**Kick-off: walking toy dinosaur robot**

A toy brand that sells online wants a battery-powered young tyrannosaur for children from three years. It starts and stops with one button on its body; there is no handset. We plan 100,000 a year.

It walks forward on hard floors and tables, its legs moving in turn, at 20 mm/s or more on fresh cells. It must stand unaided, also while a child works the mouth or moves the tail. The mouth opens and shuts by hand and returns by itself, the arms stay where they are put, and the tail sways a little.

Keep it within 400 mm long, 140 mm wide and 210 mm high, and under 450 g with cells. It runs on two AAA cells (IEC LR03) at 3 V and draws no more than 1.1 W walking. The battery door needs a tool, and its fastener must stay with the door.

It ships fully assembled in a parcel, and most returns of such toys are for snapped thin ends and dead drives. It must therefore survive 0.9 m drops onto a hard floor, a leg held while it walks, and cells put in backwards. If forgotten, it stops itself within 5 minutes. Under the 67 N pull of ASTM F963, on a foot, the snout or the chin, nothing may come off or leave a sharp edge.

The look is dark grey with a white mask and back armour and red accents, and the colours must not wear off. The maker is a toy moulder that assembles by hand with screwdrivers. It has no paint line and no two-colour press.

## Design

The hard part is a two-legged animal with a long head. The snout ends about 129 mm ahead of the front of the feet's support, so balance comes first, then the drive, then a child's grip on whatever sticks out.

**Feet that never leave the floor**

If a foot lifts, the weight on the centre plane falls outside the other foot, unless the feet overlap. Driven wheels would be simple, but the legs would stand still. I keep both feet down and slide them in opposite directions. Each foot has two 12 mm rollers, 55 mm apart. The front one has a soft TPE tyre and a ratchet, so the foot pushed back grips while the other rolls forward.

A leg swinging from a hip pivot is the obvious mechanism. With a 6 mm throw and the hip 99 mm up, the foot would tilt enough to lift one roller by 6/99 × 55 = 3.3 mm. So each leg is rigid and slides level on two 4 mm steel rods. Two cranks, 180 degrees apart, each push a pin in the upright slot of a nylon carrier. Two posts on the leg pass through the flank and are screwed to that carrier.

A turn gives two 12 mm strokes, or 24 mm. The 17-tooth ratchet can lose one tooth per stroke, 37.7/17 = 2.2 mm, and the slot loses 0.25 mm more. I count on 19 mm in the worst case. Soles and toes clear the floor by 1.8 mm, which suits tables and hard floors but not carpet.

**From 8,000 rpm to a step**

A 130-size 3 V motor fits in the belly: its can is 20 × 15 × 25 mm, and it gives about 1 mN m at 8,000 rpm. A worm on a 24-tooth wheel, then 10:24 and 12:24 spur pairs, give 115:1 and 69 rpm. Spur pairs of 10:24 alone would need six meshes instead of three. The worm also lets the motor lie lengthwise, and it holds the legs when the power is off.

I allow 2 N a leg for slide friction, starting and grit: 2 × 2 N × 6 mm = 24 N mm. With about a third of the power getting through, the motor's rated torque gives 1 × 115 × 0.33 = 38 N mm.

A child will hold a leg. The output gear is therefore loose on the crankshaft, and a spring presses it onto six 45-degree ridges. At 6.5 N, 3.5 mm mean radius and a friction factor of 1.6, it slips at 36 N mm. Friction may spread that from 32 to 46, still above the 24 that walking needs. Gears that mesh alternate between acetal and PA6. They run with the crankshaft in their own two-piece ABS case, so the drive can be tested before it goes into the body.

**The head, and what balances it**

Two things keep the toy off its nose. The head's walls are 1.4 mm against 1.8 mm in the body and legs, and the motor and cells sit low and well behind the front rollers. I estimate the centre of mass 18 mm behind those rollers.

A 67 N pull on the snout acts about 102 mm ahead of the neck joint: 6.8 N m. Glue or a ring of snaps there would be a gamble. The neck has a keyed flange trapped behind a 2.8 mm wall when the body closes. The armour halves, pegged into the body, are also screwed to the neck. Inside the head, two tall ribs on the palate carry the load from the snout's screw to two fins, which sit on the neck's screw posts.

The jaw turns on 4 mm moulded pegs. One spring in a fork returns it from either side: 0.8 N/mm × 2 mm preload × 6.5 mm lever is about 10 N mm, of which the jaw's own weight takes about 4. The spring is this soft so that opening the mouth doesn't tip the toy. It travels 15 degrees shut and 9 degrees further open, to solid stops.

**Thin ends**

Hard plastic fingers could snap in a parcel, so the arms are one-piece TPU. Each has a barbed peg whose soft ribs, 0.4 mm oversize in a 6 mm socket, hold the pose. A nib on the body behind each upper arm stops it about 1 mm short of the thigh at its foremost. Without the nib the arm could hang 18 degrees lower, and in the last 14 of them the thigh would nudge it up at each step. The tail swings 10 degrees each way on a post, so a knock moves it before it loads the root. Its last 40 mm or so is solid.

A sideways pull on a foot is the worst load on the slides. Measured from the upper rod, 67 N × 101 mm / 22 mm puts 308 N on the lower one. With the carrier at the end of its stroke and the pull in line with it, that bends the rod to about 275 MPa, against roughly 350 for drawn mild steel. A 3 mm rod would see 650.

**Colour decides the split**

Without paint or two-colour moulding, each colour has to be its own piece: white mask, armour and lower tail; red studs, toe caps and tail ridge; most of the rest grey. Nearly all are ABS, injection moulded, which the volume justifies. Mask, horn, studs and lower teeth are solvent-bonded, and the toe caps snap on.

I split the body left and right. Hip slots, shoulder sockets and screw bosses then all lie along the mould's draw. A split into top and bottom would need slides for them. Pins, rods and axles are plated steel wire. The 37 structural screws are all the same 2.6 × 8 mm thread-forming type, so the line needs one driver bit for them. Soft plugs hide five of the heads and can be prised out for repair; others, such as those on the right flank and cheek and under the tail, stay in open holes.

**Cells, board and wires**

Two AAA cells lie in a tray in the belly. The door's M2.5 screw is wound once through a tapped hole in the door, and its waisted shank then hangs there. It runs in a brass insert, so changing cells doesn't wear plastic threads.

The board sits behind the belly button, with a latching switch soldered to it. A MOSFET in the return blocks reversed cells. A small controller stops the motor after 1 s of overload or after 3 minutes, and a resettable fuse covers shorts. Three pairs of leads serve cells, motor and a chest lamp that lights while the motor runs. Their plugs don't fit each other's sockets, and no lead crosses a moving joint.

**Putting it together**

Gearbox, legs, head and tail are built on the bench. Rods, carrier, leg, armour and arm go onto each body half. The right half then lies open and takes tray, gearbox, board, lamp, head and tail. The left half closes over them, with ramps along the seam that meet first. The body's four screws, the armour screws, the plugs, the cells and the door finish it.

**Against the brief**

- Size: met, at about 354 × 122 × 190 mm with the tail straight, inside 400 × 140 × 210.
- Mass: about 380 g by estimate, inside 450; to be weighed.
- Speed: to be tested. At 8,000 rpm and with no slip at the tyres, 19 mm × 69/60 is 22 mm/s at worst, a thin margin, and 28 with no lost motion.
- Power: to be tested. 24 N mm at 7.3 rad/s is 0.17 W; through a third-efficient drive and a half-efficient motor that is 1.05 W, plus 0.02 for lamp and controller, close to the limit of 1.1. The circuit's 0.4 A walking at 3 V would be 1.2 W, a miss: unless measurement disproves it, motor or gearing must lose less.
- Standing unaided: to be tested; the 18 mm is an estimate. Opening the mouth fully takes 0.8 N/mm × 3 mm × 6.5 mm = 16 N mm, so a finger on the front teeth, 50 mm ahead of the hinge and 108 mm ahead of the rollers, tips with 16/50 × 108 = 35 N mm, and the weight holds 3.7 N × 18 mm = 67. A spring twice as stiff would use up all of that. A finger that presses on against the jaw's stop still tips the toy at 67/108 = 0.6 N, so the front rollers must move forward or weight go into the tail, and the test must include children's hands. The tail's sway alone doesn't tip it: its end moves 180 × sin 10° = 31 mm, inside the rollers' 32.
- Mouth and tail: met, except that the mouth's return is to be tested, since so soft a spring has little to spare for friction.
- Arms: their grip is to be tested. The nibs keep them clear of the walking thighs.
- Held leg: the clutch and the cut-out cover it, as the motor's 2.2 mN m peak gives 84 N mm against a slip at 46 at most; the slip torque is to be tested.
- Door: met; its captive screw needs a driver.
- Button, reversed cells and self-stop: specified, with one push to start, the next to stop, and the self-stop at 3 minutes against 5, but MOSFETs and controller aren't in the model yet; they must be placed on the board and tested.
- 67 N pulls: to be tested on foot, snout and chin. The foot is the weak spot. A pull at the very tip of the toe also twists the carrier, which takes a rod to about 390 MPa. It may stay bent and make the leg drag, though the rod remains captive. The rods must therefore grow to 5 mm: 390 × (4/5)³ = 200 MPa. The chin's pull, 67 N × 64 mm = 4.3 N m on the jaw's stop and pegs, is still to be worked out.
- 0.9 m drops: to be tested, horn and neck first.
- Colours: met; they go right through each piece.
- Assembly with screwdrivers: open. Solvent bonds, hot-set insert, staked contacts and soldered leads need other tools; the maker must say if it has them.

design.py (build123d, millimetres) builds the pieces and their assembly, and ends with product, the parts list, where each made piece names the folder of its shop programs. Its other words: bodies: what moves as one, the first standing still; joins: how the copies of a body hold; joints: a tree, each at 0 in the pose drawn; holds_by: the pair that keeps a setting, or hand, or load; stops: copies that meet at the end of a range; loops: pins that close a linkage; couples: gears, screws, belts and cables; followers: pushed along until they touch; rolls: how it runs on the floor; springs: their two ends; cables: drawn only; order: each copy with the way it comes from, and how far; show: about six seconds of the product at work; along: threaded on before the wire is fixed; window: a spring in windows of both bodies; yearly: how many are made in a year; spec: the ratings, loads, sizes and flows of such a product; turn: leaves its place by turning; drives: what moves each axis. Part 1 of 3:

FILE: design.py
"""Walking toy dinosaur. The nose points to -y and the robot's left to +x."""

import math
from bisect import bisect
from functools import cache
from itertools import accumulate

from build123d import *


X, Y, Z = Vector(1, 0, 0), Vector(0, 1, 0), Vector(0, 0, 1)
SIDES = (1, -1)  # left, right

# Mouldings
WALL, HEAD_WALL, DRAFT = 1.8, 1.4, 0.7  # the head is thinner, since it overhangs the toes
SCREW_D, SCREW_L, SCREW_HEAD = 2.6, 8, 4.9  # thread-forming pan-head screw, in every joint but the battery door
PILOT_D, CLEAR_D, BOSS_D = 2.1, 2.9, 5.4
TUNNEL_D, TUNNEL_BORE, SPIGOT = 8.4, 5.6, 1  # the tube that takes a screw's head, and how deep the boss sits in its tip
PLUG_PLAY, PLUG_GRIP = 0.1, 0.4  # a soft plug over a screw is held by the ring at its foot, and can be prised out
PIN_D, PIN_SEAT, PIN_RUN = 2, 2.1, 2.2  # steel wire of gear pins and axles; the axles' seats and running bores
LEAD_IN, FINE_LEAD_IN = 0.5, 0.3  # chamfers of spigots, pegs and slots; of small bores

# Sculpted skins. A row is (level, half width, from, to, widest at, fullness before it, fullness behind it).
TRUNK = ((46.5, 1.5, -3.5, -0.5, -2, 2, 2), (46.5, 10, -20.5, 17, -3, 2, 2), (54.5, 22, -38.5, 38, -9, 2.2, 2),
         (68.5, 33, -49.5, 48, -14, 2.4, 2.2), (86, 37.5, -58.5, 54, -15, 2.5, 2.4), (102, 37, -62.5, 54, -16, 2.5, 2.4),
         (114, 33.5, -68.5, 47, -23, 2.4, 2.3), (123.5, 26, -75, 17, -41, 2.4, 1.9), (134, 22.5, -78, -20, -54, 2.4, 1.9),
         (144, 20, -74, -36, -56, 2.3, 2), (149, 11, -66, -45, -56, 2, 2), (149, 1.5, -57.5, -54.5, -56, 2, 2))
SKULL = ((-2, 38.5, -72.5, 43, -1, 2, 2.2), (3, 37.5, -70, 42.5, -1, 2, 2.1), (8.5, 37, -68, 42, -1, 2, 2),
         (11, 36.5, -57, 41.5, -3.5, 2.1, 2), (16.5, 35, -52, 40.5, -5, 2.4, 1.9), (24, 32, -43.5, 38, -7, 2.5, 1.9),
         (32.5, 24.5, -30, 30, -8, 2.4, 2), (38, 12, -18, 12, -5, 2.1, 2), (38, 1.5, -5.5, -2.5, -4, 2, 2))
CHEEKS = ((-20, 1.5, 3.5, 6.5, 5, 2, 2), (-19.5, 14, -10, 22, 5, 2, 2), (-14, 29, -24, 36, 2, 2, 2.1),
          (-7, 36.5, -32, 41, -1, 2.2, 2.2), (3, 38.5, -34, 43, -1, 2.2, 2.2))
CHIN = ((-11.5, 1.5, -3.5, -0.5, -2, 2, 2), (-11.5, 14, -22, 12, -3, 2, 2), (-8, 29, -48, 20, -4, 2.1, 2),
        (-4, 35, -62.5, 24, -4, 2.2, 2), (3, 37, -66, 25, -4, 2.2, 2))
TOE = ((-2, 27, 1.8, 16.2, 7.5, 2.8, 2.4), (4, 26.5, 1.9, 15.5, 7, 2.8, 2.4), (10.5, 22, 2.1, 13.5, 6.5, 2.8, 2.3),
       (14, 11, 2.8, 10.3, 6.5, 2.4, 2.1), (14, 1.5, 6, 7, 6.5, 2, 2))
STUD = ((0, 5, -5.8, 5.8, 0, 2, 2), (1.7, 4.5, -5.2, 5.2, 0, 2, 2), (3.2, 2.4, -2.8, 2.8, 0, 2, 2), (3.2, 0.4, -0.5, 0.5, 0, 2, 2))
TAIL = ((-14, 0.8, 129, 132, 130.5, 2, 2), (-14, 4.5, 124.5, 135, 130.5, 2.4, 2.2), (-5, 6.5, 122, 137.5, 132.5, 2.6, 2.2),
        (8, 6.5, 122, 140, 135, 2.6, 2.2), (28, 5.5, 125, 144, 139.5, 2.6, 2.1), (55, 5.5, 131, 149.5, 145.5, 2.6, 2.1),
        (85, 5, 138, 156.5, 151.5, 2.6, 2.1), (105, 4.5, 142.5, 162.5, 152.5, 2.6, 2.2), (135, 3, 150, 164.5, 155, 2.6, 2.4),
        (162, 2, 156, 166, 160.5, 2.4, 2.4), (180, 1.8, 160, 166, 163, 2.2, 2.2), (180, 0.5, 162, 164, 163, 2, 2))
TAIL_ROOM = ((-12, 0.8, 129, 132, 130.5, 2, 2), (-12, 2.8, 126, 133.5, 130.5, 2.4, 2.2), (-4, 4.7, 124, 135.8, 132.5, 2.6, 2.2),
             (8, 4.7, 124, 138.2, 135, 2.6, 2.2), (28, 3.7, 127, 142.2, 139.5, 2.6, 2.1), (55, 3.7, 133, 147.7, 145.5, 2.6, 2.1),
             (85, 3.2, 140, 154.7, 151.5, 2.6, 2.1), (105, 2.7, 144.5, 160.5, 152.5, 2.6, 2.2), (122, 1.9, 149, 161.5, 153, 2.6, 2.4),
             (136, 1.2, 152, 161, 153.5, 2.4, 2.4))
# The left leg's rows are (level, inner x, outer x, longest at x, from, to, widest at, fullness, fullness).
LEG = ((-1.5, 12, 52, 32, -42, 27, -27, 2.6, 1.9), (3.5, 1.8, 60.5, 32, -48.5, 35, -28, 2.6, 1.8), (10, 1, 61.5, 32, -48, 34, -31, 2.6, 1.7),
       (16.5, 7, 57, 32, -40.5, 23, -30, 2.5, 1.8), (22, 14, 51, 32, -27, 12, -20, 2.3, 2), (30, 16, 49, 32, -23.5, 8, -14, 2.2, 2.1),
       (40, 19, 49, 39, -25, 9, -13.5, 2.2, 2.2), (52, 24.5, 49.5, 40, -26, 12, -12, 2.2, 2.2), (70, 26, 50.5, 38.5, -26, 15.5, -8.5, 2.2, 2.2),
       (90, 26, 51, 38, -26, 19, -4.5, 2.2, 2.2), (106, 26, 50, 38, -23, 18.5, -2, 2.2, 2.2), (116, 29, 47, 38, -15, 12, -0.5, 2.1, 2.1),
       (120, 32.5, 43, 37.5, -8, 7, 0, 2, 2), (120, 35, 37, 36, -1.2, 1.2, 0, 2, 2))

# Torso
COLLAR_AT, COLLAR_SLOPE, COLLAR_STEP = (-51.5, 122), 54, 2  # the slanted face that carries the neck
KEY_HALF, KEY_FLANGE, KEY_DEEP, COLLAR_T = 8, 11, 9, 2.8  # the neck's keyed flange, and the wall that it grips
SHOULDER, PAD_X, SOCKET_D, SOCKET_X, SOCKET_ROOM = (-41.5, 106), 33.6, 6, 30.7, 11  # the arm's hub turns on a spot face at PAD_X
PAD_D, PAD_TOP, PAD_HIGH, PAD_SLOPE = 15, 34.9, 1.9, 12  # the raised disc round each shoulder
CHEST_SCREW, CHEST_PLUG_D, CHEST_PLUG_X = (-38.5, 74.5), 9, 21
NAPE_SCREW = (-29, 125)
TORSO_SCREWS = ((1, *CHEST_SCREW), (-1, *NAPE_SCREW), (-1, 33, 104), (-1, 43, 87))  # (the side its head is on, y, z)
TORSO_JOINT_X = 7
GUIDES_ABOUT, GUIDE_ANGLES, GUIDE_L = (0, 90), (12, 118, 180, 207, 335), 6  # ramps on the left half's seam, which meet the right half before all else
APRON, APRON_HIGH = ((5.5, -36), (6.4, -29), (13, -24.5), (13, -22)), 0.35  # the low step that runs from the battery door to the button
LAMP_AT, LAMP_TILT = (-52.5, 75), 28
BUTTON_AT, BUTTON_TILT, BUTTON_D, BUTTON_RING_D = (-36.5, 55), 55, 9, 13
BUTTON_SEAT, BUTTON_FLANGE, SWITCH_FACE = 3.2, 3.4, 7.2  # depths behind the belly
SWITCH_SIDE, SWITCH_HIGH, STEM, BUTTON_TRAVEL, BUTTON_LATCH = 7, 12, (3, 2), 2, 1.4  # 7 x 7 latching switch
BOARD_T, BOARD_HALF, BOARD_Y, BOARD_TONGUE = 1.6, 17, (-6, 7.8), 4.8
BOARD_DEPTH = SWITCH_FACE + SWITCH_SIDE + BOARD_T
JST_PH = dict(pitch=2, ends=3.9, deep=4.5, off=0.55, high=6, mated=8)  # ends: length beyond the pins; off: from the pins to the body's middle
JST_ZH = dict(pitch=1.5, ends=3, deep=3.5, off=0.45, high=4.5, mated=5.6)
SOCKETS = {"Cell": (JST_PH, 2, (-8, 5.1)), "Lamp": (JST_ZH, 2, (0, 5.5)), "Motor": (JST_PH, 3, (9.7, 5.1))}  # (series, ways, place) on the board's back; no plug fits another's
WIRE_D, WIRE_Z, CLIP_Y = 1, 82.5, (-6, 19)  # the motor's leads lie in two clips on the gearbox
DECK_Y, DECK_Z, DECK_T = -14, 118.5, 2.6  # the ledge that carries the tail

# Back armour
ARMOUR_GAP, ARMOUR_OUT = 0.4, 2.2
ARMOUR_EDGE = ((-56.5, 156, 0), (-54.5, 138.5, 8), (-62, 127, 8), (-67, 121.5, 3), (-57.5, 108.8, 5), (-43.5, 122.8, 1), (-25, 114.5, 8),
               (-21, 110.5, 3), (20, 110.5, 10), (58, 112, 0), (58, 156, 0))  # (y, z, radius)
ARMOUR_SCREW, ARMOUR_JOINT_X, ARMOUR_PLUG_D = (-54.5, 130), 16.5, 6.4
ARMOUR_PEGS, PEG_D = ((-19, 116), (24, 113.8)), 3
FAIRING, FAIRING_Z = ((12, -12, 42, 22), (37, -1, 20, 15)), 104  # the armour flares out to the thigh: ellipses (x, y, half length, half height)
TAIL_SLOT = ((-11, -15, 4), (11, -15, 4), (11, 31, 6), (-11, 31, 6))

# Head, measured from the lip's plane
HEAD = Pos(0, -100, 137) * Rot(4.5, 0, 0)
MASK_GAP, MASK_OUT, LENS_BULGE = 1.4, 2.9, 3.5
MASK_EDGE = ((-60, 25.5, 0), (-40, 25, 8), (-26, 7, 16), (-3, 7, 18), (15, 21, 15), (19, 50, 0), (-60, 50, 0))
MASK_PEGS = ((9, -3), (-9, -3), (0, 9))
EYE = Plane((31, -10, 25.5), x_dir=(0, 1, 0), z_dir=(0.82, 0, 0.57))
EYE_EDGE = ((-11, 13.5), (-16.5, 8), (-19, 1), (-17.5, -7), (-12, -13), (-4, -15.8), (4, -15), (11.5, -10), (17.5, -1), (17, 8.5), (10, 14), (0, 15))
EYE_HALF = (20, 16.5)
STUD_Y = (-36.5, -24, -11.5)
NOSTRIL, NOSTRIL_SIZE = (8, -68.7, 6.9), (3.3, 4.2, 1.5)
HORN = Plane((0, 31.5, 27.5), x_dir=(1, 0, 0), z_dir=(0, 0.93, 0.37))
HORN_D, HORN_L, HORN_ROOT = 15, 48.5, 9
PALATE_Z = 3.6
PALATE_SCREWS = ((20, 21), (-20, 21), (0, -42))
UPPER_TEETH, UPPER_TOOTH = ((12, -54), (22.5, -41.5), (28.5, -25), (31, -11)), (4, 6.2)
NECK_SCREWS, BULKHEAD_Y = ((16.5, -6), (32, -5)), (6.5, 25)
FIN_X, FIN_T, FIN_RIM = 9, 2.4, 3  # the palate's two fins, and what they keep round their holes
SPINE_ENDS, SPINE_T, SPINE_HIGH = ((4.6, -47), (11.4, 34)), 1.4, 14  # a rib on the palate runs from the snout's screw to each fin

# Jaw, measured from its hinge
JAW_AT, JAW_PITCH, JAW_SHUT, JAW_WIDE = (-101, 131), 15.7, -15.2, 9
JAW = Pos(0, *JAW_AT) * Rot(JAW_PITCH, 0, 0)
THROAT_Y, MOUTH_CORNER_X = -106, 30
KNUCKLE_AT, KNUCKLE_D, KNUCKLE_L = (-101, 132), 4.5, 3.5  # in each corner of the mouth
LOWER_TEETH, LOWER_TOOTH, GUM_Z = ((5.5, -54), (18, -45), (26, -31.5), (30.5, -17)), (5.6, 6.2), -0.6
GUM_PEGS = ((13, -22), (-13, -22), (0, -40))
JAW_PEG_D, JAW_TONGUE, JAW_PEG_X, JAW_TOP = 4, 7, 11, 1.5  # tongue, fork and ribs stand JAW_TOP above the hinge
JAW_RIB_X, JAW_RIB_T, JAW_RIB_PLAY = (-6.2, 0, 6.2), 1.2, 0.2  # three ribs tie the tongue to the chin
JAW_RIB_CREST = ((-9, JAW_TOP), (-20, GUM_Z - HEAD_WALL - 0.1), (-55, -7.5))  # where it begins to fall, passes under the gum, and runs out
JAW_SPRING = dict(wire=0.4, outer=4, active_coils=6, free_length=10.5, fitted_length=8.5)  # 0.8 N/mm: a stiffer one lets a finger on the teeth tip the toy
JAW_SPRING_AT = (-1, -6.5)

# Arms
ELBOW, WRIST, FINGER_TIP = (-52, 88.5), (-82.5, 87.5), (-90.5, 72.5)
ARM_X, ELBOW_X, HAND_X, FINGER_X, HUB_D, WRIST_D, WRIST_L = 40.8, 39.5, 36, 5.6, 8.4, 8.6, 7.4
UPPER_ARM = ((-5, 0.4, -0.5, 0.5, 0, 2, 2), (-5, 2.8, -3.3, 3.3, 0, 2, 2), (-2.5, 4.3, -5.4, 5.4, 0, 2.3, 2.3), (5, 4.3, -5.8, 5.8, 0, 2.3, 2.3), (16, 4.3, -5.6, 5.6, 0, 2.3, 2.3),
             (22.5, 4, -4.6, 4.6, 0, 2.1, 2.1), (24.6, 2.4, -2.6, 2.6, 0, 2, 2), (24.6, 0.4, -0.5, 0.5, 0, 2, 2))
FOREARM_D, CUFF_AT = (6.8, 7.4), 6  # a fine line runs round the forearm, so far from the elbow
FINGER = ((-4.8, -0.4, 0.4, 0, -0.5, 0.5, 0, 2, 2), (-4.8, -1.1, 2.7, 0, -3, 3, 0, 2.2, 2.2), (-2.5, -1.4, 4.5, 0, -4.9, 4.9, 0, 2.5, 2.5), (4, -1.4, 4.6, 0, -4.5, 4.5, 0, 2.5, 2.5),
          (13, -1.4, 4.6, 0, -4.4, 4.4, 0, 2.5, 2.5), (17.5, -1.4, 4.3, 0, -4.4, 4.4, 0, 2.4, 2.4), (20, -1.1, 1.9, 0, -2.7, 2.7, 0, 2.2, 2.2),
          (20.3, -0.4, 0.4, 0, -0.5, 0.5, 0, 2, 2))  # as the leg's rows
ARM_UP, ARM_DOWN, ARM_GRIP = -45, 42, 0.4
ARM_STOP, ARM_STOP_X = ((-35.6, 101.5, 0.6), (-34.7, 96.8, 0.6), (-31.6, 96.8, 0.6), (-31.6, 101.5, 0.6)), 40  # a nib behind the upper arm keeps it off the walking thigh

# Tail
TAIL_Y, TAIL_SWING, TAIL_POSE = 2, 10, 7
TAIL_SEAM = ((-30, 127, 0), (86, 152, 60), (148, 154.2, 0), (149, 146, 0), (200, 146, 0))
TAIL_SCREWS, TAIL_POST_D, TAIL_STOP_R, TAIL_STOP_D = ((38, 136.5), (86, 146.5), (110, 152)), 8, 22, 6.4
KEEL_HALF, TAIL_KEEPER_T, TAIL_KEEPER_Z = 4.6, 2.4, DECK_Z - DECK_T - 0.25  # the deck lies between keel and keeper

# Legs and feet
FOOT_X, SOLE_Z, TOE_Y, HIP_X, SHIN_TOP = 32, 1.8, -38.5, 37.8, 60.5  # the rollers hold soles and toes SOLE_Z off the floor
LEG_SEAM = ((FOOT_X, -20, 0), (FOOT_X, 32.5, 1), (40.8, 42, 12), (39.6, SHIN_TOP, 0))  # (x, z, radius)
SCOOP = ((HIP_X, 63), (36, 53.5), (32, 46.3), (26.5, 40.3), (19, 34), (11, 30), (-2, 26))
SHIN_SCREW, SHIN_PLUG_D, SHIN_PLUG_X = (-8.5, 39.7), 7.4, 31
LEG_SCREWS = ((35.5, *SHIN_SCREW), (39, -13, 9.5), (35, -1, 9.5))
ROLLER_D, ROLLER_W, ROLLER_Y, AXLE_L = 12, 10, (-43, 12), 16
RATCHET_TEETH, RATCHET_R, RATCHET_ROOT, DRUM_D, TYRE_W = 17, 5, 4.1, 9.4, 6.6
PAWL_AT, PAWL_W = (-31.3, 12.2), 2.5
SOLE_HALF, SOLE_Y = 8, (-33, 20.5)
CATCH_X, CATCH_Z, CATCH_BARB = (9.6, 10.9), (9.4, 12.6), 0.85  # the toe cap's two catches

# Walking drive
CRANK, THROW, SHAFT_D, SHAFT_HALF = (-3, 99), 6, 3, 19.4
FLAT, SHAFT_GRIP, JOURNAL_D, HUB_BODY_D = 1, 0.08, 5.2, 6.8  # the flats lie 1 from the axis; the shaft runs in the case on the sleeves of hub and collar
MODULE, WHEEL_TEETH, PINION_TEETH, SHIFT, BACKLASH, MESH_PLAY = 0.5, 24, (10, 12), 0.3, 0.06, 0.06
WHEEL_TIP, PINION_TIP = 1.15, 0.9  # addenda in modules: the wheels' long teeth stay in mesh when the pins' play is taken up
WORM_D, WORM_L, WORM_Y, MOTOR_SHAFT_L = 5, 9.5, -4, 9.4
WHEEL_AT, FACE = (0, 87), 3
MOTOR_Y, MOTOR_Z = 7.5, WHEEL_AT[1] - WORM_D / 2 - MODULE * WHEEL_TEETH / 2 - MESH_PLAY
MOTOR_CAN, MOTOR_FLATS, MOTOR_L, MOTOR_NOSE_D, MOTOR_CAP_D, MOTOR_TAG = 20.1, 15.1, 25, 6.15, 10, (4.5, 5.5)  # 130-size can, held by its two bosses
SECOND_X, OUTPUT_X, COLLAR_X = -5.5, -9.5, 9.2  # outer faces of the second and output wheels; the spring's seat
GEAR_PIN_X, GEAR_PIN_L, GEAR_PIN_SEAT, PIN_CHAMFER = -4, 20, 2.05, 0.125  # the chamfer is a share of the wire's diameter
CASE_X, CASE_WALL, CASE_JOINT_X = 15, 1.6, 2
CASE_ROOM = ((-16, 70.7), (32.8, 70.7), (32.8, 96), (12, 107.5), (-12, 107.5), (-16, 103.5))
CASE_SCREWS, CASE_PEGS = ((-10, 77), (7.5, 101.5), (26.5, 92.2)), ((-1, 75), (26, 77))
JOURNAL_X = (CASE_X - CASE_WALL - 0.2, CASE_X + 0.3)  # from the thrust face to the crank
CLUTCH_SPRING = dict(wire=0.5, outer=4.4, active_coils=12, free_length=23.5, fitted_length=COLLAR_X - OUTPUT_X - FACE)  # 6.5 N on the ridges: it slips at 32 to 46 N mm
CARRIER_X, CARRIER_HALF, CARRIER_T, POST_Y, POST_X = 20, 11, 2.4, 6.5, 28.8
CRANK_PIN_D, CRANK_PIN_L, CRANK_PIN_POINT, SLOT_FUNNEL = 3, 4.6, 0.9, 0.7  # point and funnel draw in a leg that stands 1.7 off its place
ROD_D, ROD_SEAT, ROD_RUN, ROD_X, ROD_Z, ROD_L = 4, 4.1, 4.25, 23.5, 11, 44
CRADLE_Y, KEEPER_Y, KEEPER_Z, KEEPER_HIGH, KEEPER_KEY, HIP_PLATE = 18, 22.3, 5.5, 6, (0.6, 2.2), 7.5

# Battery box, for two IEC LR03 (AAA) cells
CELL_D, CELL_L, CELL_X, CELL_Y, CELL_Z = 10.3, 44.3, 5.85, 4, 60.45
BAY_HALF, BAY_L, TRAY_WALL, TRAY_TOP = 11.3, 48, 1.5, 67.3
RIB_Y, RIB_T, EAR_X, NOTCH_X = (-14, 19), 1.5, 19.5, 18  # four notched ears of the tray lie in slotted ribs of the torso
DOOR_EDGE = ((-14.5, -24, 2), (14.5, -24, 2), (14.5, 30, 4), (6, 40, 3), (-6, 40, 3), (-14.5, 30, 4))
DOOR_SCREW, DOOR_BOSS_D, INSERT_D, INSERT_L = (34.3, 59.3), 7, 3.5, 4
CAPTIVE_D, CAPTIVE_PITCH, CAPTIVE_L, CAPTIVE_THREAD, CAPTIVE_WAIST = 2.5, 0.45, 10, 3.7, 1.7  # M2.5 with a waisted shank, as DIN 7964
CONTACT_T, CONTACT_W, CONTACT_R, CONTACT_FOOT, CONTACT_HOLE, CONTACT_ROOT = 0.3, 5, 0.9, 10, 7, 2.55
STAKE_D, STAKE_HEAD, STAKE_HIGH = 1.9, 3, 0.6
CONTACT_BENDS, CONTACT_FREE = ((95, 5.8), (-45, 1.3)), 4  # (angle, the straight after it); bent 4 degrees further than drawn, each leaf gives 0.7
TAG_Y, TAG_FLAT, TAG_HIGH, TAG_EYE, TAG_EYE_IN = (3.5, 5.9), 1.8, 4, 1.1, 1.3  # the solder tag stands up beside the leaf, clear of all plastic

# What follows from the sizes
CENTRES = [MODULE * (n + WHEEL_TEETH) / 2 + MESH_PLAY for n in PINION_TEETH]
_span, _lean = math.dist(WHEEL_AT, CRANK), math.atan2(CRANK[1] - WHEEL_AT[1], CRANK[0] - WHEEL_AT[0])
_lean += math.acos((CENTRES[0] ** 2 + _span ** 2 - CENTRES[1] ** 2) / (2 * CENTRES[0] * _span))
SECOND_AT = (WHEEL_AT[0] + CENTRES[0] * math.cos(_lean), WHEEL_AT[1] + CENTRES[0] * math.sin(_lean))
COLLAR = Pos(0, *COLLAR_AT) * Rot(COLLAR_SLOPE, 0, 0)  # z points out along the neck
BUTTON = Pos(0, *BUTTON_AT) * Rot(BUTTON_TILT + 90, 0, 0)  # z points out of the belly
BOARD_AT = BUTTON * Pos(0, 0, -BOARD_DEPTH)
LAMP = Pos(0, *LAMP_AT) * Rot(LAMP_TILT + 90, 0, 0)
LENGTHWISE = Plane((0, 0, 0), x_dir=(-1, 0, 0), z_dir=(0, 1, 0))  # lays the tail's rows along y


# Shapes that the pieces are made from

def polar(r, degrees):
    return r * math.cos(math.radians(degrees)), r * math.sin(math.radians(degrees))


def blend(rows, u):
    """The row at u on the smooth curve (a cubic B-spline) that the rows steer."""
    ends = [[2 * a - b for a, b in zip(*pair)] for pair in (rows[:2], rows[:-3:-1])]
    rows, k = [ends[0], *rows, ends[1]], min(max(int(u), 0), len(rows) - 2)
    t = u - k
    shares = ((1 - t) ** 3, 3 * t ** 3 - 6 * t * t + 4, -3 * t ** 3 + 3 * t * t + 3 * t + 1, t ** 3)
    return [sum(s * v for s, v in zip(shares, column)) / 6 for column in zip(*rows[k:k + 4])]


def spot(row, angle):
    """The point of a row's outline at that angle."""
    z, x0, x1, xm, y0, y1, ym, before, behind = row if len(row) == 9 else (row[0], -row[1], row[1], 0, *row[2:])
    c, s = math.cos(angle), math.sin(angle)
    n = before if s < 0 else behind
    r = (abs(c) ** n + abs(s) ** n) ** (-1 / n)
    return xm + (xm - x0 if c < 0 else x1 - xm) * c * r, ym + (ym - y0 if s < 0 else y1 - ym) * s * r, z


def spread(marks, steps, count):
    """count + 1 values from the first mark to the last, at even shares of the steps between the marks."""
    run = [0, *accumulate(steps)]
    found = [(min(bisect(run, s := run[-1] * k / count), len(steps)) - 1, s) for k in range(count + 1)]
    return [marks[i] + (marks[i + 1] - marks[i]) * (s - run[i]) / steps[i] for i, s in found]


@cache
def net(rows, start):
    """Rings of (point, outward normal) over a skin, closer together where it bends."""
    marks = [k / 10 for k in range(10 * len(rows) - 9)]
    lines = [[Vector(spot(blend(rows, u), q * math.pi / 2)) for u in marks] for q in range(4)]
    moves = [[b - a for a, b in zip(line, line[1:])] for line in lines]
    steps = [sum(m[k].length + 0.15 * m[k].get_angle(m[max(k - 1, 0)]) for m in moves) for k in range(len(marks) - 1)]
    turns, rings = [math.radians(start + k) for k in range(361)], []
    for u in spread(marks, steps, 3 * len(rows)):
        row, below, above = (blend(rows, u + d) for d in (0, -0.01, 0.01))
        fine = [spot(row, a) for a in turns]
        angles = spread(turns, [math.dist(a, b) ** 0.5 for a, b in zip(fine, fine[1:])], 36)[:-1]
        along = [Vector(spot(row, a + 0.01)) - Vector(spot(row, a - 0.01)) for a in angles]
        upward = [Vector(spot(above, a)) - Vector(spot(below, a)) for a in angles]
        rings.append([(Vector(spot(row, a)), p.cross(q).normalized()) for a, p, q in zip(angles, along, upward)])
    return rings


@cache
def skin(rows, out=0.0, bulge=0.0, start=None):
    """The solid lofted through rows, or one that stands out from it (in, if negative) all round.

    bulge swells the left eye; start is the angle at which each ring closes."""
    def swell(point):
        p = EYE.to_local_coords(point)
        return bulge * max(1 - ((p.X / EYE_HALF[0]) ** 2 + (p.Y / EYE_HALF[1]) ** 2) ** 1.5, 0) * (p.Z > -15) if bulge else 0

    if start is None:
        start = 180 if rows in (TRUNK, CHEEKS) else 90 if rows in (SKULL, CHIN, STUD) else 20
    rings = [[p + n * (out + swell(p)) for p, n in ring] for ring in net(rows, start)]
    for k in (0, -1):
        level = sum(p.Z for p in rings[k]) / len(rings[k])
        rings[k] = [Vector(p.X, p.Y, level) for p in rings[k]]
    return Solid.make_loft([Wire([Edge.make_spline(ring, periodic=True, parameters=list(range(len(ring) + 1)))]) for ring in rings])


def reach(solid, start, way):
    """How far it is from start, along way, to the solid's farthest face."""
    return max((p - Vector(start)).dot(way) for p, _ in solid.find_intersection_points(Axis(start, way)))


def peg(start, way, d, length, draft=DRAFT):
    """A round post or hole, d across at its start, that widens along way by the draft."""
    plane = Plane(start, z_dir=way)
    if not draft:
        return Solid.make_cylinder(d / 2, length, plane)
    return Solid.make_cone(d / 2, d / 2 + length * math.tan(math.radians(draft)), length, plane)


def lead_in(mouth, way, d, size=FINE_LEAD_IN):
    """The chamfer at the mouth of a bore that runs along way."""
    return peg(Vector(mouth) + way * (size + 0.2), -way, d - 0.4, size + 0.2, 45)


def pointed(start, way, d, length, point):
    """A plain peg with a chamfered tip."""
    return peg(start, way, d, length - point, 0) + peg(Vector(start) + way * (length - point), way, d, point, -45)


def grown(corners, by):
    """A polygon's corners with each side moved outward. A third number is the corner's radius."""
    points = [Vector(*c[:2]) for c in corners]
    turn = math.copysign(1, sum(a.cross(b).Z for a, b in zip(points, points[1:] + points[:1])))
    normals = [(b - a).normalized().cross(Z) * turn for a, b in zip(points, points[1:] + points[:1])]
    moved = [p + (m + n) * (by / (1 + m.dot(n))) for p, m, n in zip(points, normals[-1:] + normals, normals)]
    return [(p.X, p.Y, *(r and r + by for r in c[2:])) for p, c in zip(moved, corners)]


def rect(u0, u1, v0, v1, *radius):
    return [(u0, v0, *radius), (u1, v0, *radius), (u1, v1, *radius), (u0, v1, *radius)]


def outline(corners):
    """The face inside corners (u, v) or (u, v, radius)."""
    points, stops = [Vector(*c[:2]) for c in corners], []
    for before, p, after, c in zip(points[-1:] + points, points, points[1:] + points[:1], corners):
        a, b, r = (before - p).normalized(), (after - p).normalized(), c[2] if len(c) > 2 else 0
        half = math.radians(a.get_angle(b)) / 2
        stops.append([p + a * (r / math.tan(half)), p + (a + b).normalized() * (r / math.sin(half) - r), p + b * (r / math.tan(half))] if r else [p])
    edges = [Edge.make_three_point_arc(*s) for s in stops if len(s) > 1]
    face = Face(Wire(edges + [Edge.make_line(s[-1], t[0]) for s, t in zip(stops, stops[1:] + stops[:1])]))
    return face if face.normal_at().Z > 0 else -face


def block(plane, corners, length, draft=DRAFT):
    """A prism on plane, along its normal (against it, if length is negative), that widens on its way by the draft."""
    if not draft:
        return Solid.extrude(plane * outline(corners), plane.z_dir * length)
    wide = plane.offset(length) * outline(grown(corners, abs(length) * math.tan(math.radians(draft))))
    return Solid.extrude_taper(wide if length < 0 else -wide, plane.z_dir * -length, draft)


def across(x0, x1, corners, draft=DRAFT):
    """A prism from x0 to x1 with corners (y, z)."""
    return block(Plane.YZ.offset(x0), corners, x1 - x0, draft)


def upright(z0, z1, corners, draft=DRAFT):
    """A prism from z0 to z1 with corners (x, y)."""
    return block(Plane.XY.offset(z0), corners, z1 - z0, draft)


def box(x0, x1, y0, y1, z0, z1):
    return Solid.make_box(x1 - x0, y1 - y0, z1 - z0, Plane((x0, y0, z0)))


def seen(frame, corners):
    """Corners (y, z) of a tilted frame, as the whole robot has them."""
    return [(p.Y, p.Z) for p in ((frame * Pos(0, *c)).position for c in corners)]


def cut(*shapes):
    add(list(shapes), mode=Mode.SUBTRACT)


def keep(shape):
    add(shape, mode=Mode.INTERSECT)


def other_hand(left):
    with BuildPart() as right:
        mirror(left, about=Plane.YZ)
    return right.part


# A screwed joint is given by the point where the boss meets the tunnel's floor, and the way toward the screw's head.

def boss(joint, way, length=45):
    return peg(joint, -way, BOSS_D, length)


def pilot(joint, way, depth):
    return peg(joint, -way, PILOT_D, depth, -0.5)


def tunnel(joint, way, length=55):
    return peg(Vector(joint) - way * SPIGOT, way, TUNNEL_D, length)


def tunnel_holes(joint, way, length=55):
    joint = Vector(joint)
    seat = peg(joint, -way, BOSS_D + 0.2, SPIGOT, 3) + lead_in(joint - way * SPIGOT, way, BOSS_D + 0.2, LEAD_IN)
    return [seat, peg(joint, way, CLEAR_D, WALL, 0), peg(joint + way * WALL, way, TUNNEL_BORE, length)]


def screwed(joint, way):
    """The screw's place in such a joint."""
    return Plane(Vector(joint) + way * WALL, z_dir=way).location


# Torso and armour. Handed pieces are drawn on the left, and mirrored for the right.

def collar_cut(inset=0.0):
    return across(-45, 45, seen(COLLAR, grown(rect(-45, 45, -inset, 60), -45 * math.tan(math.radians(DRAFT)))))


def deck_cut(inset=0.0):
    return across(-1, 45, rect(DECK_Y - inset, 70, DECK_Z - inset * DECK_T / WALL, 160))


def torso_joints(side):
    """Each screwed joint as that half has it, and whether the half takes the screw's head."""
    return [(Vector(-TORSO_JOINT_X * head * side, *at), head == side) for head, *at in TORSO_SCREWS]


def keeper_seats():
    return [Vector(ROD_X - ROD_SEAT / 2, CRANK[0] + end * KEEPER_Y, CRANK[1]) for end in SIDES]


def keeper_joints():
    return [seat + Z * (level * KEEPER_Z) for seat in keeper_seats() for level in SIDES]


def shoulder_pad():
    with BuildPart() as pad:
        add(peg((PAD_TOP, *SHOULDER), -X, PAD_D, 8, PAD_SLOPE))
        keep(skin(TRUNK, PAD_HIGH))
    return pad.part


def arm_stop():
    """A nib on the flank, hollowed to meet the upper arm at its lowest."""
    upper_arm = along_limb(Vector(ARM_X, 0, 0), Vector(ELBOW_X, ELBOW[0] - SHOULDER[0], ELBOW[1] - SHOULDER[1])) * skin(UPPER_ARM, 0.03)
    with BuildPart() as nib:
        add(across(ARM_STOP_X, 33, ARM_STOP))
        cut(Pos(0, *SHOULDER) * Rot(ARM_DOWN, 0, 0) * upper_arm)
    return nib.part


def apron():
    with BuildPart() as step:
        add(upright(45, 60, [*APRON, *((-x, y) for x, y in APRON[::-1])], 0))
        keep(skin(TRUNK, APRON_HIGH))
    return step.part


def seam_guides():
    """Ribs inside the wall, whose ramped noses reach across the seam."""
    guides, centre = [], Vector(0, *GUIDES_ABOUT)
    for angle in GUIDE_ANGLES:
        way = Vector(0, *polar(1, angle))
        point, normal = max(skin(TRUNK, -WALL).find_intersection_points(Axis(centre, way)), key=lambda hit: hit[0].dot(way))
        rib = [(0, 0.5), (0, -0.2), (-2, -0.3), (-GUIDE_L, -2), (-GUIDE_L, -3), (18, -3.3), (18, 0.5)]
        guides.append(Plane(point, x_dir=X, z_dir=X.cross(normal)) * (upright(-1, 1, rib, 0) & across(-GUIDE_L - 1, 19, rect(-5, 2, -0.5, 0.5), 0.5)))
    return guides


def tray_rib(y):
    """Its slot takes an ear of the tray; the upper jaw stands back for the gearbox."""
    under, over, low, high = TRAY_TOP - TRAY_WALL - 0.1, TRAY_TOP + 0.1, BAY_HALF + TRAY_WALL + 0.5, CASE_X + 0.3
    jaws = [(low, under - 3), (40, under - 3.4), (40, over + 4.4), (high, over + 4), (high, over + LEAD_IN), (high + LEAD_IN, over), (NOTCH_X + 0.1, over - 0.03),
            (NOTCH_X + 0.1, under + 0.03), (low + LEAD_IN, under - 0.03), (low, under - LEAD_IN)]
    return block(Plane.XZ.offset(-y - RIB_T / 2), jaws, RIB_T, 0) & across(low - 1, 45, rect(y - RIB_T / 2 + 0.2, y + RIB_T / 2 - 0.2, 55, 80), 0.5)


def torso_openings(more=0.0):
    """What opens across the torso's seam: neck key, the tail's two posts, door, button and lamp."""
    stop, half = TAIL_STOP_R * math.sin(math.radians(TAIL_SWING)) + TAIL_STOP_D / 2 + 0.03, TAIL_STOP_D / 2 + 0.8 + more
    return [across(stop + more, -1, rect(TAIL_Y + TAIL_STOP_R - half, TAIL_Y + TAIL_STOP_R + half, DECK_Z - DECK_T - 0.5, DECK_Z + 1)),
            across(KEY_DEEP + 0.15 + more, -1, seen(COLLAR, rect(-KEY_HALF - 0.15 - more, KEY_HALF + 0.15 + more, -COLLAR_T - 1, 1)), 0),
            peg((0, TAIL_Y, DECK_Z + 1), -Z, TAIL_POST_D + 0.3 + 2 * more, DECK_T + 2, 0),
            upright(40, DOOR_SCREW[1] + 3, grown(DOOR_EDGE, 0.2 + more), 0),
            BUTTON * peg((0, 0, -BUTTON_SEAT - 0.5), Z, BUTTON_D + 0.5 + 2 * more, 6, 0),
            BUTTON * peg((0, 0, -1.6), Z, BUTTON_D + 0.3 + 2 * more, 2.6, math.degrees(math.atan2(BUTTON_RING_D - BUTTON_D, 2.4))),
            LAMP * across(1.8 + more, -1, rect(-0.55 - more, 0.55 + more, -7, -5), 0),
            LAMP * peg((0, 0, -5.35 - more), Z, 4 + 2 * more, 1.25 + 2 * more, 0),
            LAMP * peg((0, 0, -4.5), Z, 3.15 + 2 * more, 6, 0),
            LAMP * peg((0, 0, -1), Z, 3 + 2 * more, 2, 28)]


def torso_half(side):
    inner, joints = skin(TRUNK, -WALL), torso_joints(side)
    rods = [(CRANK[0], end, CRANK[1] + level * ROD_Z) for end in SIDES for level in SIDES]
    board = (BUTTON * Pos(0, 0, BOARD_T / 2 - BOARD_DEPTH)).position
    with BuildPart() as half:
        add(skin(TRUNK))
        cut(collar_cut())
        fillet([e for e in half.edges() if abs((COLLAR.inverse() * Pos(e @ 0.5)).position.Z) < 1 and e.geom_type != GeomType.LINE], 1.5)
        add([shoulder_pad(), apron(), arm_stop()])
        cut(deck_cut(), peg((PAD_X, *SHOULDER), X, HUB_D + 0.6, 5, 20))
        with BuildPart(mode=Mode.SUBTRACT):  # the room inside, and all that stands in it
            add(inner)
            add(peg((SOCKET_X, *SHOULDER), -X, SOCKET_ROOM, 8, 22))
            cut(collar_cut(COLLAR_T), deck_cut(WALL))
            add(box(-50, 0, -100, 70, 30, 170))
            cut(peg((SOCKET_X, *SHOULDER), X, SOCKET_ROOM + 2.5, 6))
            cut(*(tunnel(j, X) if head else boss(j, -X) for j, head in joints))
            if side > 0:
                cut(peg((CHEST_PLUG_X - WALL, *CHEST_SCREW), X, CHEST_PLUG_D + 2.8, 20))
            # cradles for the guide rods; two bosses and a key for each keeper
            face = ROD_X - ROD_SEAT / 2
            cut(*(across(face, 45, rect(y + end * a, y + end * (a + 1.8), z - 4.5, z + 4.5)) for y, end, z in rods for a in (CRADLE_Y, ROD_L / 2 + 0.2)))
            cut(*(boss(j, -X) for j in keeper_joints()))
            wide, long = KEEPER_KEY
            cut(*(across(face - 1.5, 45, rect(s.Y - wide, s.Y + wide, s.Z - long, s.Z + long), 0.5) for s in keeper_seats()))
            cut(*(across(face + 0.3, 45, rect(s.Y - wide + 0.05, s.Y + wide - 0.05, s.Z - KEEPER_Z, s.Z + KEEPER_Z), 0.5) for s in keeper_seats()))
            # seats of gearbox, tray, board, button and lamp
            cut(*(peg((CASE_X + 0.05, *at), X, 6.2, 30) for at in CASE_PEGS))
            cut(*(tray_rib(y) for y in RIB_Y))
            cut(peg(board + X * (BOARD_HALF - 2), X, BOARD_TONGUE + 3, 25))
            cut(across(0, 25, seen(BUTTON, rect(-7.5, 7.5, -BUTTON_SEAT, 5))))
            cut(across(0, 25, seen(LAMP, [(-2.8, 5), (-2.8, -5.7), (-1.8, -6.6), (1.8, -6.6), (2.8, -5.7), (2.8, 5)])) - across(25, 0, seen(LAMP, rect(-1.1, 1.1, -4.8, 4))))
        if side > 0:
            add([guide & skin(TRUNK, -WALL / 2) for guide in seam_guides()])
        cut(*torso_openings())
        cut(peg((SOCKET_X - 1, *SHOULDER), X, SOCKET_D, 8, 0), *(peg((15, *at), X, PEG_D + 0.25, 25, 0) for at in ARMOUR_PEGS))
        travel, high = POST_Y + THROW, HIP_PLATE + 0.8  # the slot for the hip, behind the leg
        tip = [(travel + 1.7, -high), (travel + 3.7, -3), (travel + 3.7, 3), (travel + 1.7, high)]
        cut(across(27, 45, [(CRANK[0] + way * y, CRANK[1] + way * z, 1.5) for way in SIDES for y, z in tip], 0))
        r = ROD_SEAT / 2
        flank = [(face, r + LEAD_IN), (face + LEAD_IN, r), (ROD_X + r - 1, r), (ROD_X + r, r - 1)]
        cut(*(block(Plane.XZ.offset(-y - end * (CRADLE_Y - 1)), [(x, z + h) for x, h in flank] + [(x, z - h) for x, h in flank[::-1]], -end * 3.5, 0) for y, end, z in rods))
        cut(*(pilot(j, -X, reach(inner, j, X) - 0.3) for j in keeper_joints()))
        cut(*(peg((CASE_X, *at), X, 3.4, reach(inner, (0, *at), X) - CASE_X - 0.6, -0.5) for at in CASE_PEGS))
        cut(*(lead_in((CASE_X + 0.05, *at), X, 3.4, LEAD_IN) for at in CASE_PEGS))
        cut(peg(board + X * (BOARD_HALF - 2), X, BOARD_TONGUE + 0.5, reach(inner, board, X) - BOARD_HALF, -0.5))
        flank = [(BOARD_HALF - 2, BOARD_T / 2 + 0.9), (BOARD_HALF - 1.2, BOARD_T / 2 + 0.1), (BOARD_HALF + 0.1, BOARD_T / 2 + 0.1)]
        cut(BOARD_AT * Pos(0, 0, BOARD_T / 2) * block(Plane.XZ.offset(-5), flank + [(x, -h) for x, h in flank[::-1]], 10, 0))
        for j, head in joints:
            cut(*tunnel_holes(j, X) if head else [pilot(j, -X, max(reach(inner, j, X) - 1, 7.2))])
        if side > 0:
            cut(peg((CHEST_PLUG_X, *CHEST_SCREW), X, CHEST_PLUG_D, 20))
        else:
            mirror(about=Plane.YZ, mode=Mode.REPLACE)
    return half.part


def make_torso_left():
    return torso_half(1)


def make_torso_right():
    return torso_half(-1)


def plug_blank(foot, way, hole):
    """A plug's shank, with the ring at its foot that grips the hole."""
    return [peg(foot, way, hole - PLUG_PLAY, 18, -0.6), peg(foot, way, hole + PLUG_GRIP, 1, 0)]


def make_chest_plug():
    foot = (CHEST_PLUG_X, *CHEST_SCREW)
    with BuildPart() as plug:
        add(plug_blank(foot, X, CHEST_PLUG_D))
        keep(skin(TRUNK))
        with BuildPart(mode=Mode.SUBTRACT):
            add(peg(foot, X, CHEST_PLUG_D - 2.6, 20, -1))
            keep(skin(TRUNK, -WALL))
    return plug.part


ARMOUR_JOINT = Vector(ARMOUR_JOINT_X, *ARMOUR_SCREW)
ARMOUR_PLUG_X = ARMOUR_JOINT_X + WALL + 2.4


def fairing(inset=0.0):
    with BuildPart() as flare:
        for x, y, long, high in FAIRING:
            with BuildSketch(Plane.YZ.offset(x - inset)), Locations((y, FAIRING_Z)):
                Ellipse(long - inset * 0.6, high - inset * 0.8, rotation=180)
        loft(ruled=True)
        if not inset:
            fillet(flare.edges().sort_by(Axis.X)[-1], 1.5)
    return flare.part


def armour_half(side):
    with BuildPart() as half:
        add(skin(TRUNK, ARMOUR_OUT))
        add(fairing())
        keep(across(45, 0, grown(ARMOUR_EDGE, -0.25), 0.6))
        with BuildPart(mode=Mode.SUBTRACT):
            add(skin(TRUNK, ARMOUR_GAP))
            add(fairing(WALL))
            cut(peg(ARMOUR_JOINT, X, ARMOUR_PLUG_D + 2.6, 20))
            cut(*(peg((reach(skin(TRUNK, -WALL), (0, *at), X) - 1.5, *at), X, PEG_D, 20, 0.6) for at in ARMOUR_PEGS))
        cut(upright(110, 150, TAIL_SLOT, 0))
        cut(*tunnel_holes(ARMOUR_JOINT, X)[1:], peg((ARMOUR_PLUG_X, *ARMOUR_SCREW), X, ARMOUR_PLUG_D, 20))
        if side < 0:
            cut(peg((0, *NAPE_SCREW), X, 6.2, 40, 0))  # reaches the torso's top screw
            mirror(about=Plane.YZ, mode=Mode.REPLACE)
    return half.part


def make_armour_left():
    return armour_half(1)


def make_armour_right():
    return armour_half(-1)


@cache
def make_armour_plug_left():
    with BuildPart() as plug:
        add(plug_blank((ARMOUR_PLUG_X, *ARMOUR_SCREW), X, ARMOUR_PLUG_D))
        keep(skin(TRUNK, ARMOUR_OUT))
        with BuildPart(mode=Mode.SUBTRACT):
            add(peg((ARMOUR_PLUG_X, *ARMOUR_SCREW), X, ARMOUR_PLUG_D - 2.6, 15, -1))
            keep(skin(TRUNK, ARMOUR_GAP))
    return plug.part


def make_armour_plug_right():
    return other_hand(make_armour_plug_left())


# Neck and head

@cache
def neck_body(inset=0.0):
    """The neck with its cheeks and keyed flange, or what lies inset inside it. The top stays open."""
    with BuildPart() as neck:
        add(skin(TRUNK, -COLLAR_STEP - inset))
        cut(across(-45, 45, seen(COLLAR, grown(rect(-110, 110, -120, inset + 0.05), -45 * math.tan(math.radians(DRAFT))))))
        add(HEAD * skin(CHEEKS, -inset))
        cut(box(-50, -0.5, -150, 0, 90, 160))
        cut(across(-1, 45, rect(-150, THROAT_Y + inset, 100, 160)))
        corner = [(-115, 127.5), (-100, 131.8), (-97, 135), (-97, 160), (-115, 160)]
        cut(across(MOUTH_CORNER_X - inset, 45, grown(corner, inset)))
        stem, lip = KEY_HALF - inset, -COLLAR_T - 0.2
        key = [(-stem, 3), (-stem, lip), (-KEY_FLANGE, lip), (-KEY_FLANGE, lip - WALL), (KEY_FLANGE, lip - WALL), (KEY_FLANGE, lip), (stem, lip), (stem, 3)]
        add(across(-0.5, KEY_DEEP - inset, seen(COLLAR, rect(-stem, stem, lip - WALL + inset, 4) if inset else key), -0.5))
    return neck.part


def neck_joints(side):
    """The screws go in from the right: their tunnels carry the palate's right fin, and their bosses the left."""
    return [Vector((FIN_X - SPIGOT) * side, *at) for at in seen(HEAD, NECK_SCREWS)]


def jaw_window(more=0.0):
    return across(JAW_TONGUE + 0.3 + more, -1, rect(THROAT_Y - 1, THROAT_Y + HEAD_WALL + 0.7, JAW_AT[1] - 5.5 - more, JAW_AT[1] + 2 + more))


def knuckle():
    with BuildPart() as knob:
        add(peg((MOUTH_CORNER_X + KNUCKLE_L, *KNUCKLE_AT), -X, KNUCKLE_D, KNUCKLE_L + 0.5, 2))
        fillet(knob.edges().sort_by(Axis.X)[-1], KNUCKLE_D / 2 - 0.4)
    return knob.part


def neck_half(side):
    inner, joints = neck_body(HEAD_WALL), neck_joints(side)
    (start, level), long = JAW_SPRING_AT, JAW_SPRING["fitted_length"]
    with BuildPart() as half:
        add(neck_body())
        cut(across(-1, 45, seen(HEAD, rect(-30, SKULL[0][3], 0, 30))))
        add(knuckle())
        with BuildPart(mode=Mode.SUBTRACT):
            add(inner)
            add(box(-50, 0, -120, -20, 90, 160))
            cut(*(boss(j, -X) if side > 0 else tunnel(j, X) for j in joints))
            if side > 0:
                cut(*(peg((FIN_X + FIN_T + 0.1, j.Y, j.Z), X, BOSS_D + 1.6, 30) for j in joints))
            webs = [[(y - 0.7, z), (y + 0.7, z), (y - 2.3, z - 15), (y - 3.7, z - 15)] for y, z in NECK_SCREWS]  # tie both screws to the floor
            cut(*(across(FIN_X + FIN_T + 0.4, 45, seen(HEAD, web), 0.5) for web in webs))
            (y, z), r = JAW_AT, JAW_PEG_D / 2 + 1.1
            cut(across(JAW_TONGUE + 0.3, 45, [(THROAT_Y, z - r, 0), (y + r, z - r, r - 0.1), (y + r, z + r, r - 0.1), (THROAT_Y, z + r, 0)], 0.5))
            # the jaw spring's cage: two seats, a rail over and under it, and a web to the hinge's boss
            cut(*(across(1.1, 45, seen(JAW, rect(y, y + 1.3, level - 8, level + 2.9))) for y in (start - 1.32, start + long + 0.02)))
            cut(*(across(1.6, 45, seen(JAW, rect(start - 1, start + long + 1, level + up * 1.5, level + up * 2.7)), 0.5) for up in SIDES))
            cut(across(JAW_TONGUE + 0.3, 45, seen(JAW, rect(start - 1.25, 2.4, level + 2, -1.5))))
            cut(peg(ARMOUR_JOINT - X * WALL, X, ARMOUR_PLUG_D + 6.2, 20), peg(ARMOUR_JOINT - X * 7, X, BOSS_D, 7))
        if side < 0:
            add([tunnel(j, X, FIN_X + 1) for j in joints])
        cut(jaw_window(), peg((JAW_TONGUE, *JAW_AT), X, JAW_PEG_D + 0.4, MOUTH_CORNER_X - WALL - JAW_TONGUE, -0.5))
        cut(peg(ARMOUR_JOINT, X, ARMOUR_PLUG_D + 3, 20), pilot(ARMOUR_JOINT, X, 7.5))
        for j in joints:
            cut(*[pilot(j, -X, reach(inner, j, X) - 1)] if side > 0 else tunnel_holes(j, X))
        if side < 0:
            mirror(about=Plane.YZ, mode=Mode.REPLACE)
    return half.part


def make_neck_left():
    return neck_half(1)


def make_neck_right():
    return neck_half(-1)


def palate_joints():
    return [Vector(*at, PALATE_Z + WALL) for at in PALATE_SCREWS]


def horn_hole(more=0.0):
    return HORN * peg((0, 0, -HORN_ROOT), Z, HORN_D + 0.2 + more, 16, 0)


def nostrils():
    """Two oval dimples."""
    a, b, c = NOSTRIL_SIZE
    dimple = Solid.make_sphere(1).transform_geometry(Matrix([[a, 0, 0, 0], [0, b, 0, 0], [0, 0, c, 0], [0, 0, 0, 1]]))
    return [Pos(side * NOSTRIL[0], *NOSTRIL[1:]) * dimple for side in SIDES]


def make_skull():
    inner = skin(SKULL, -HEAD_WALL)
    with BuildPart() as skull:
        add(skin(SKULL))
        with BuildPart(mode=Mode.SUBTRACT):
            add(inner)
            add(box(-50, 50, -80, 50, -10, 0))
            cut(*(boss(j, -Z) for j in palate_joints()))
            pads = [rect(side * (NOSTRIL[0] - 3.9), side * (NOSTRIL[0] + 3.9), -75, NOSTRIL[1] + 5.4) for side in SIDES]
            cut(*(upright(PALATE_Z + HEAD_WALL + 0.05, 15, pad) for pad in pads))
        cut(*(pilot(j, -Z, reach(inner, j, Z) - 1) for j in palate_joints()))
        cut(horn_hole(), *(peg((*at, 30), Z, PEG_D + 0.1, 12, 0) for at in MASK_PEGS))
        cut(*nostrils())
    return skull.part


def tooth(at, way, size):
    """A blunt cone with a round tip."""
    (d, high), tip = size, 0.8
    face = Plane.XZ * outline([(0, -0.5), (d / 2, -0.5), (d / 2, 0), (tip + 0.1, high, tip), (0, high)])
    return Plane(at, z_dir=way) * Solid.revolve(face, 360, Axis.Z)


FIN_HOLES = {1: BOSS_D + 0.25, -1: TUNNEL_D + 0.7}


def fin_holes(side):
    d = FIN_HOLES[side]
    return [peg((side * (FIN_X - 1), *at), X * side, d, FIN_T + 2, 0) + lead_in((side * (FIN_X + FIN_T + 0.2), *at), X * -side, d, LEAD_IN) for at in NECK_SCREWS]

def make_palate():
    with BuildPart() as palate:
        add(box(-50, 50, -80, 50, PALATE_Z, PALATE_Z + HEAD_WALL))
        keep(skin(SKULL, -HEAD_WALL - 0.2))
        add([peg(j, -Z, BOSS_D + 1, WALL, 0) for j in palate_joints()])
        add([tooth((side * x, y, PALATE_Z), -Z, UPPER_TOOTH) for x, y in UPPER_TEETH for side in SIDES])
        add(upright(-1.8, PALATE_Z, rect(-2.2, 2.2, -58.5, -56.9), 2))
        for side, d in FIN_HOLES.items():  # the fins, closed all round both holes
            (front, low), (rear, high), r, x = *NECK_SCREWS, d / 2 + FIN_RIM, side * (FIN_X + FIN_T / 2 + 0.05)
            edge = [(front - r, low - r, r - 0.5), (rear + r, high - r, r - 0.5), (rear + r - 0.5, PALATE_Z, 0), (front - r - 0.3, PALATE_Z, 0)]
            with BuildPart():
                add(upright(low - r, PALATE_Z, rect(x - FIN_T / 2 + 0.07, x + FIN_T / 2 - 0.07, 0, 45), 0.5))
                keep(across(-20, 20, edge, 0))
                cut(*fin_holes(side))
            add(upright(-1.8, PALATE_Z, rect(x - 0.6, x + 0.6, BULKHEAD_Y[0], front - r + 1)))
            ((x0, y0), (x1, y1)), t, top = SPINE_ENDS, SPINE_T / 2, PALATE_Z + HEAD_WALL + SPINE_HIGH
            with BuildPart():
                add(upright(top, PALATE_Z + 0.5, [(side * x0 - t, y0), (side * x0 + t, y0), (side * x1 + t, y1), (side * x1 - t, y1)], 0.5))
                keep(across(-20, 20, [(y0 - 1, PALATE_Z), (y1 + 1, PALATE_Z), (y1 + 1, PALATE_Z + 4), (front + 2, top), (-5, top), (y0 - 1, PALATE_Z + 5)], 0))
        for y in BULKHEAD_Y:  # they tie the fins to the skull's bosses, and their ends bear on the cheeks
            half = reach(skin(SKULL, -HEAD_WALL - 0.2), (0, y + 1, PALATE_Z), X) - 0.15
            add(upright(-2, PALATE_Z, rect(-half, half, y - 0.7, y + 0.7)))
        cut(upright(0, -3, rect(-1.3, 1.3, BULKHEAD_Y[0] - 2, BULKHEAD_Y[0] + 2)))  # passes the jaw's fork
        add(upright(0.1, PALATE_Z, rect(-27, 27, -6, -4.7)))  # closes the throat
        with Locations(*palate_joints()):
            Hole(CLEAR_D / 2, WALL)
    return palate.part


def eye_cutter(more=0.0):
    """The left eye's outline, drawn out along its line of sight with draft."""
    def ring(level):
        by = more - level * math.tan(math.radians(1))
        points = [Vector(u * (1 + by / EYE_HALF[0]), v * (1 + by / EYE_HALF[1]), level) for u, v in EYE_EDGE]
        return Wire([Edge.make_spline(points, periodic=True, parameters=list(accumulate(map(math.dist, EYE_EDGE, EYE_EDGE[1:] + EYE_EDGE[:1]), initial=0)))])

    return EYE * Solid.make_loft([ring(-12), ring(14)], ruled=True)


@cache
def stud_places():
    places = []
    for y in STUD_Y:
        point, normal = max(skin(SKULL, MASK_OUT).find_intersection_points(Axis((0, y, 0), Z)), key=lambda hit: hit[0].Z)
        normal = Vector(0, normal.Y, normal.Z).normalized()
        places.append(Plane(point - normal * 0.6, x_dir=X, z_dir=normal).location)
    return places


def make_mask():
    with BuildPart() as mask:
        add(skin(SKULL, MASK_OUT))
        keep(across(-50, 50, MASK_EDGE, 0))
        with BuildPart(mode=Mode.SUBTRACT):
            add(skin(SKULL, MASK_GAP))
            cut(*(peg((*at, reach(skin(SKULL, -HEAD_WALL), (*at, 0), Z) - 1), Z, PEG_D, 10, 0.6) for at in MASK_PEGS))
        cut(eye_cutter(), eye_cutter().mirror(Plane.YZ))
        for place in stud_places():
            with BuildSketch(place) as floor:
                Ellipse(STUD[0][1] + 0.1, STUD[0][3] + 0.1)
            with BuildSketch(place * Pos(0, 0, 1)) as mouth:
                Ellipse(STUD[0][1] + 1.1, STUD[0][3] + 1.1)
            loft(mode=Mode.SUBTRACT)
            cut(peg(place.position - Z * 4, Z, 4, 8, 0))
    return mask.part


@cache
def make_eye_left():
    with BuildPart() as lens:
        add(skin(SKULL, MASK_GAP - 0.1))  # the flange
        keep(eye_cutter(1.4))
        with BuildPart():
            add(skin(SKULL, MASK_OUT - 0.2, LENS_BULGE))
            keep(eye_cutter(-0.15))
        with BuildPart(mode=Mode.SUBTRACT):
            add(skin(SKULL, 0.1))
        with BuildPart(mode=Mode.SUBTRACT):
            add(skin(SKULL, 1.2, LENS_BULGE))
            keep(eye_cutter(-2.2))
    return lens.part


def make_eye_right():
    return other_hand(make_eye_left())


def make_stud():
    with BuildPart() as stud:
        add(skin(STUD))
        add(peg((0, 0, -1.4), Z, 2, 1.4, 2))
    return stud.part


def horn_body(inset=0.0):
    r, tip = HORN_D / 2 - inset, 3.6 - inset
    with BuildPart() as horn:
        with BuildSketch(Plane.XZ):
            with BuildLine():
                root = Line((r + 0.12, -HORN_ROOT - inset), (r - 0.03, 3))
                flank = ThreePointArc(root @ 1, (r - 1.2, HORN_L / 2), (tip, HORN_L - inset - tip * 0.85))
                crown = Spline(flank @ 1, (0, HORN_L - inset), tangents=(flank % 1, (-1, 0)))
                Polyline(crown @ 1, (0, -HORN_ROOT - inset), root @ 0)
            make_face()
        revolve(axis=Axis.Z)
    return horn.part


def make_horn():
    with BuildPart() as horn:
        add(peg((0, 0, -HORN_ROOT), Z, HORN_D + 3.2, 15, -1))  # a flange inside the skull
        keep(HORN.location.inverse() * skin(SKULL, -HEAD_WALL - 0.1))
        add(horn_body())
        cut(HORN.location.inverse() * skin(SKULL, -HEAD_WALL - 1.5), horn_body(HEAD_WALL))
    return horn.part


def jaw_body(inset=0.0):
    """The chin's dish; its slanted back meets the throat when the mouth is widest."""
    with BuildPart() as dish:
        add(skin(CHIN, -inset))
        back = Rot(-JAW_PITCH - JAW_WIDE, 0, 0)
        cut(across(-50, 50, seen(back, rect(THROAT_Y - JAW_AT[0] - inset, 60, -40, 40)), 0))
    return dish.part


def jaw_ribs():
    """They leave the tongue at its full height, through slots in the gum."""
    end = JAW_RIB_CREST[-1][0]
    side_view = across(-20, 20, [(0, -15), (0, JAW_TOP), *JAW_RIB_CREST, (end, -15)], 0)
    return [upright(JAW_TOP, -15, rect(x - JAW_RIB_T / 2, x + JAW_RIB_T / 2, end, 0), 0.5) & side_view for x in JAW_RIB_X]


def make_jaw():
    (start, level), long = JAW_SPRING_AT, JAW_SPRING["fitted_length"]
    with BuildPart() as jaw:
        add(jaw_body())
        with BuildPart(mode=Mode.SUBTRACT):
            add(jaw_body(HEAD_WALL))
            add(box(-50, 50, -80, 30, 0, 10))
            cut(*(peg((*at, GUM_Z - HEAD_WALL), -Z, PEG_D + 2.4, 15) for at in GUM_PEGS))
            cut(*jaw_ribs())
        cut(*(peg((*at, GUM_Z - HEAD_WALL), -Z, PEG_D + 0.1, reach(skin(CHIN, -HEAD_WALL), (*at, GUM_Z - HEAD_WALL), -Z) - 0.5, -0.6) for at in GUM_PEGS))
        # tongue, hinge pegs and the fork that holds the spring
        add(box(-JAW_TONGUE, JAW_TONGUE, -7, 0, -JAW_PEG_D / 2 + 0.1, JAW_TOP))
        add(peg((-JAW_PEG_X, 0, 0), X, JAW_PEG_D, 2 * JAW_PEG_X, 0))
        add([upright(0, z, rect(-0.75, 0.75, start - 2.2, start + long + 2.4), -0.6) for z in (level - 2.3, JAW_TOP)])
        cut(upright(level + 4.3, level - 3, rect(-1, 1, start + 0.04, start + long - 0.04), 0.6))
    return jaw.part


def make_lower_teeth():
    with BuildPart() as teeth:
        add(box(-50, 50, -80, -8.6, GUM_Z - HEAD_WALL, GUM_Z))
        keep(skin(CHIN, -HEAD_WALL - 0.25))
        roots = [(side * x, y) for x, y in LOWER_TEETH for side in SIDES]
        add([tooth((*at, GUM_Z), Z, LOWER_TOOTH) for at in roots])
        cut(*(peg((*at, GUM_Z + 2), -Z, 1.2, 3.5, 14) for at in roots))
        add([peg((*at, GUM_Z - HEAD_WALL), -Z, PEG_D, 2.5, 0) for at in GUM_PEGS])
        half, end = JAW_RIB_T / 2 + JAW_RIB_PLAY, JAW_RIB_CREST[1][0] - JAW_RIB_PLAY
        cut(*(box(x - half, x + half, end, 0, GUM_Z - HEAD_WALL, GUM_Z) for x in JAW_RIB_X))  # slots for the jaw's ribs
    return teeth.part


# Arms

def along_limb(a, b):
    """Lays a skin's rows from the joint a toward the joint b, with its own x outward."""
    way = (b - a).normalized()
    return Plane(a, x_dir=X - way * way.X, z_dir=way)
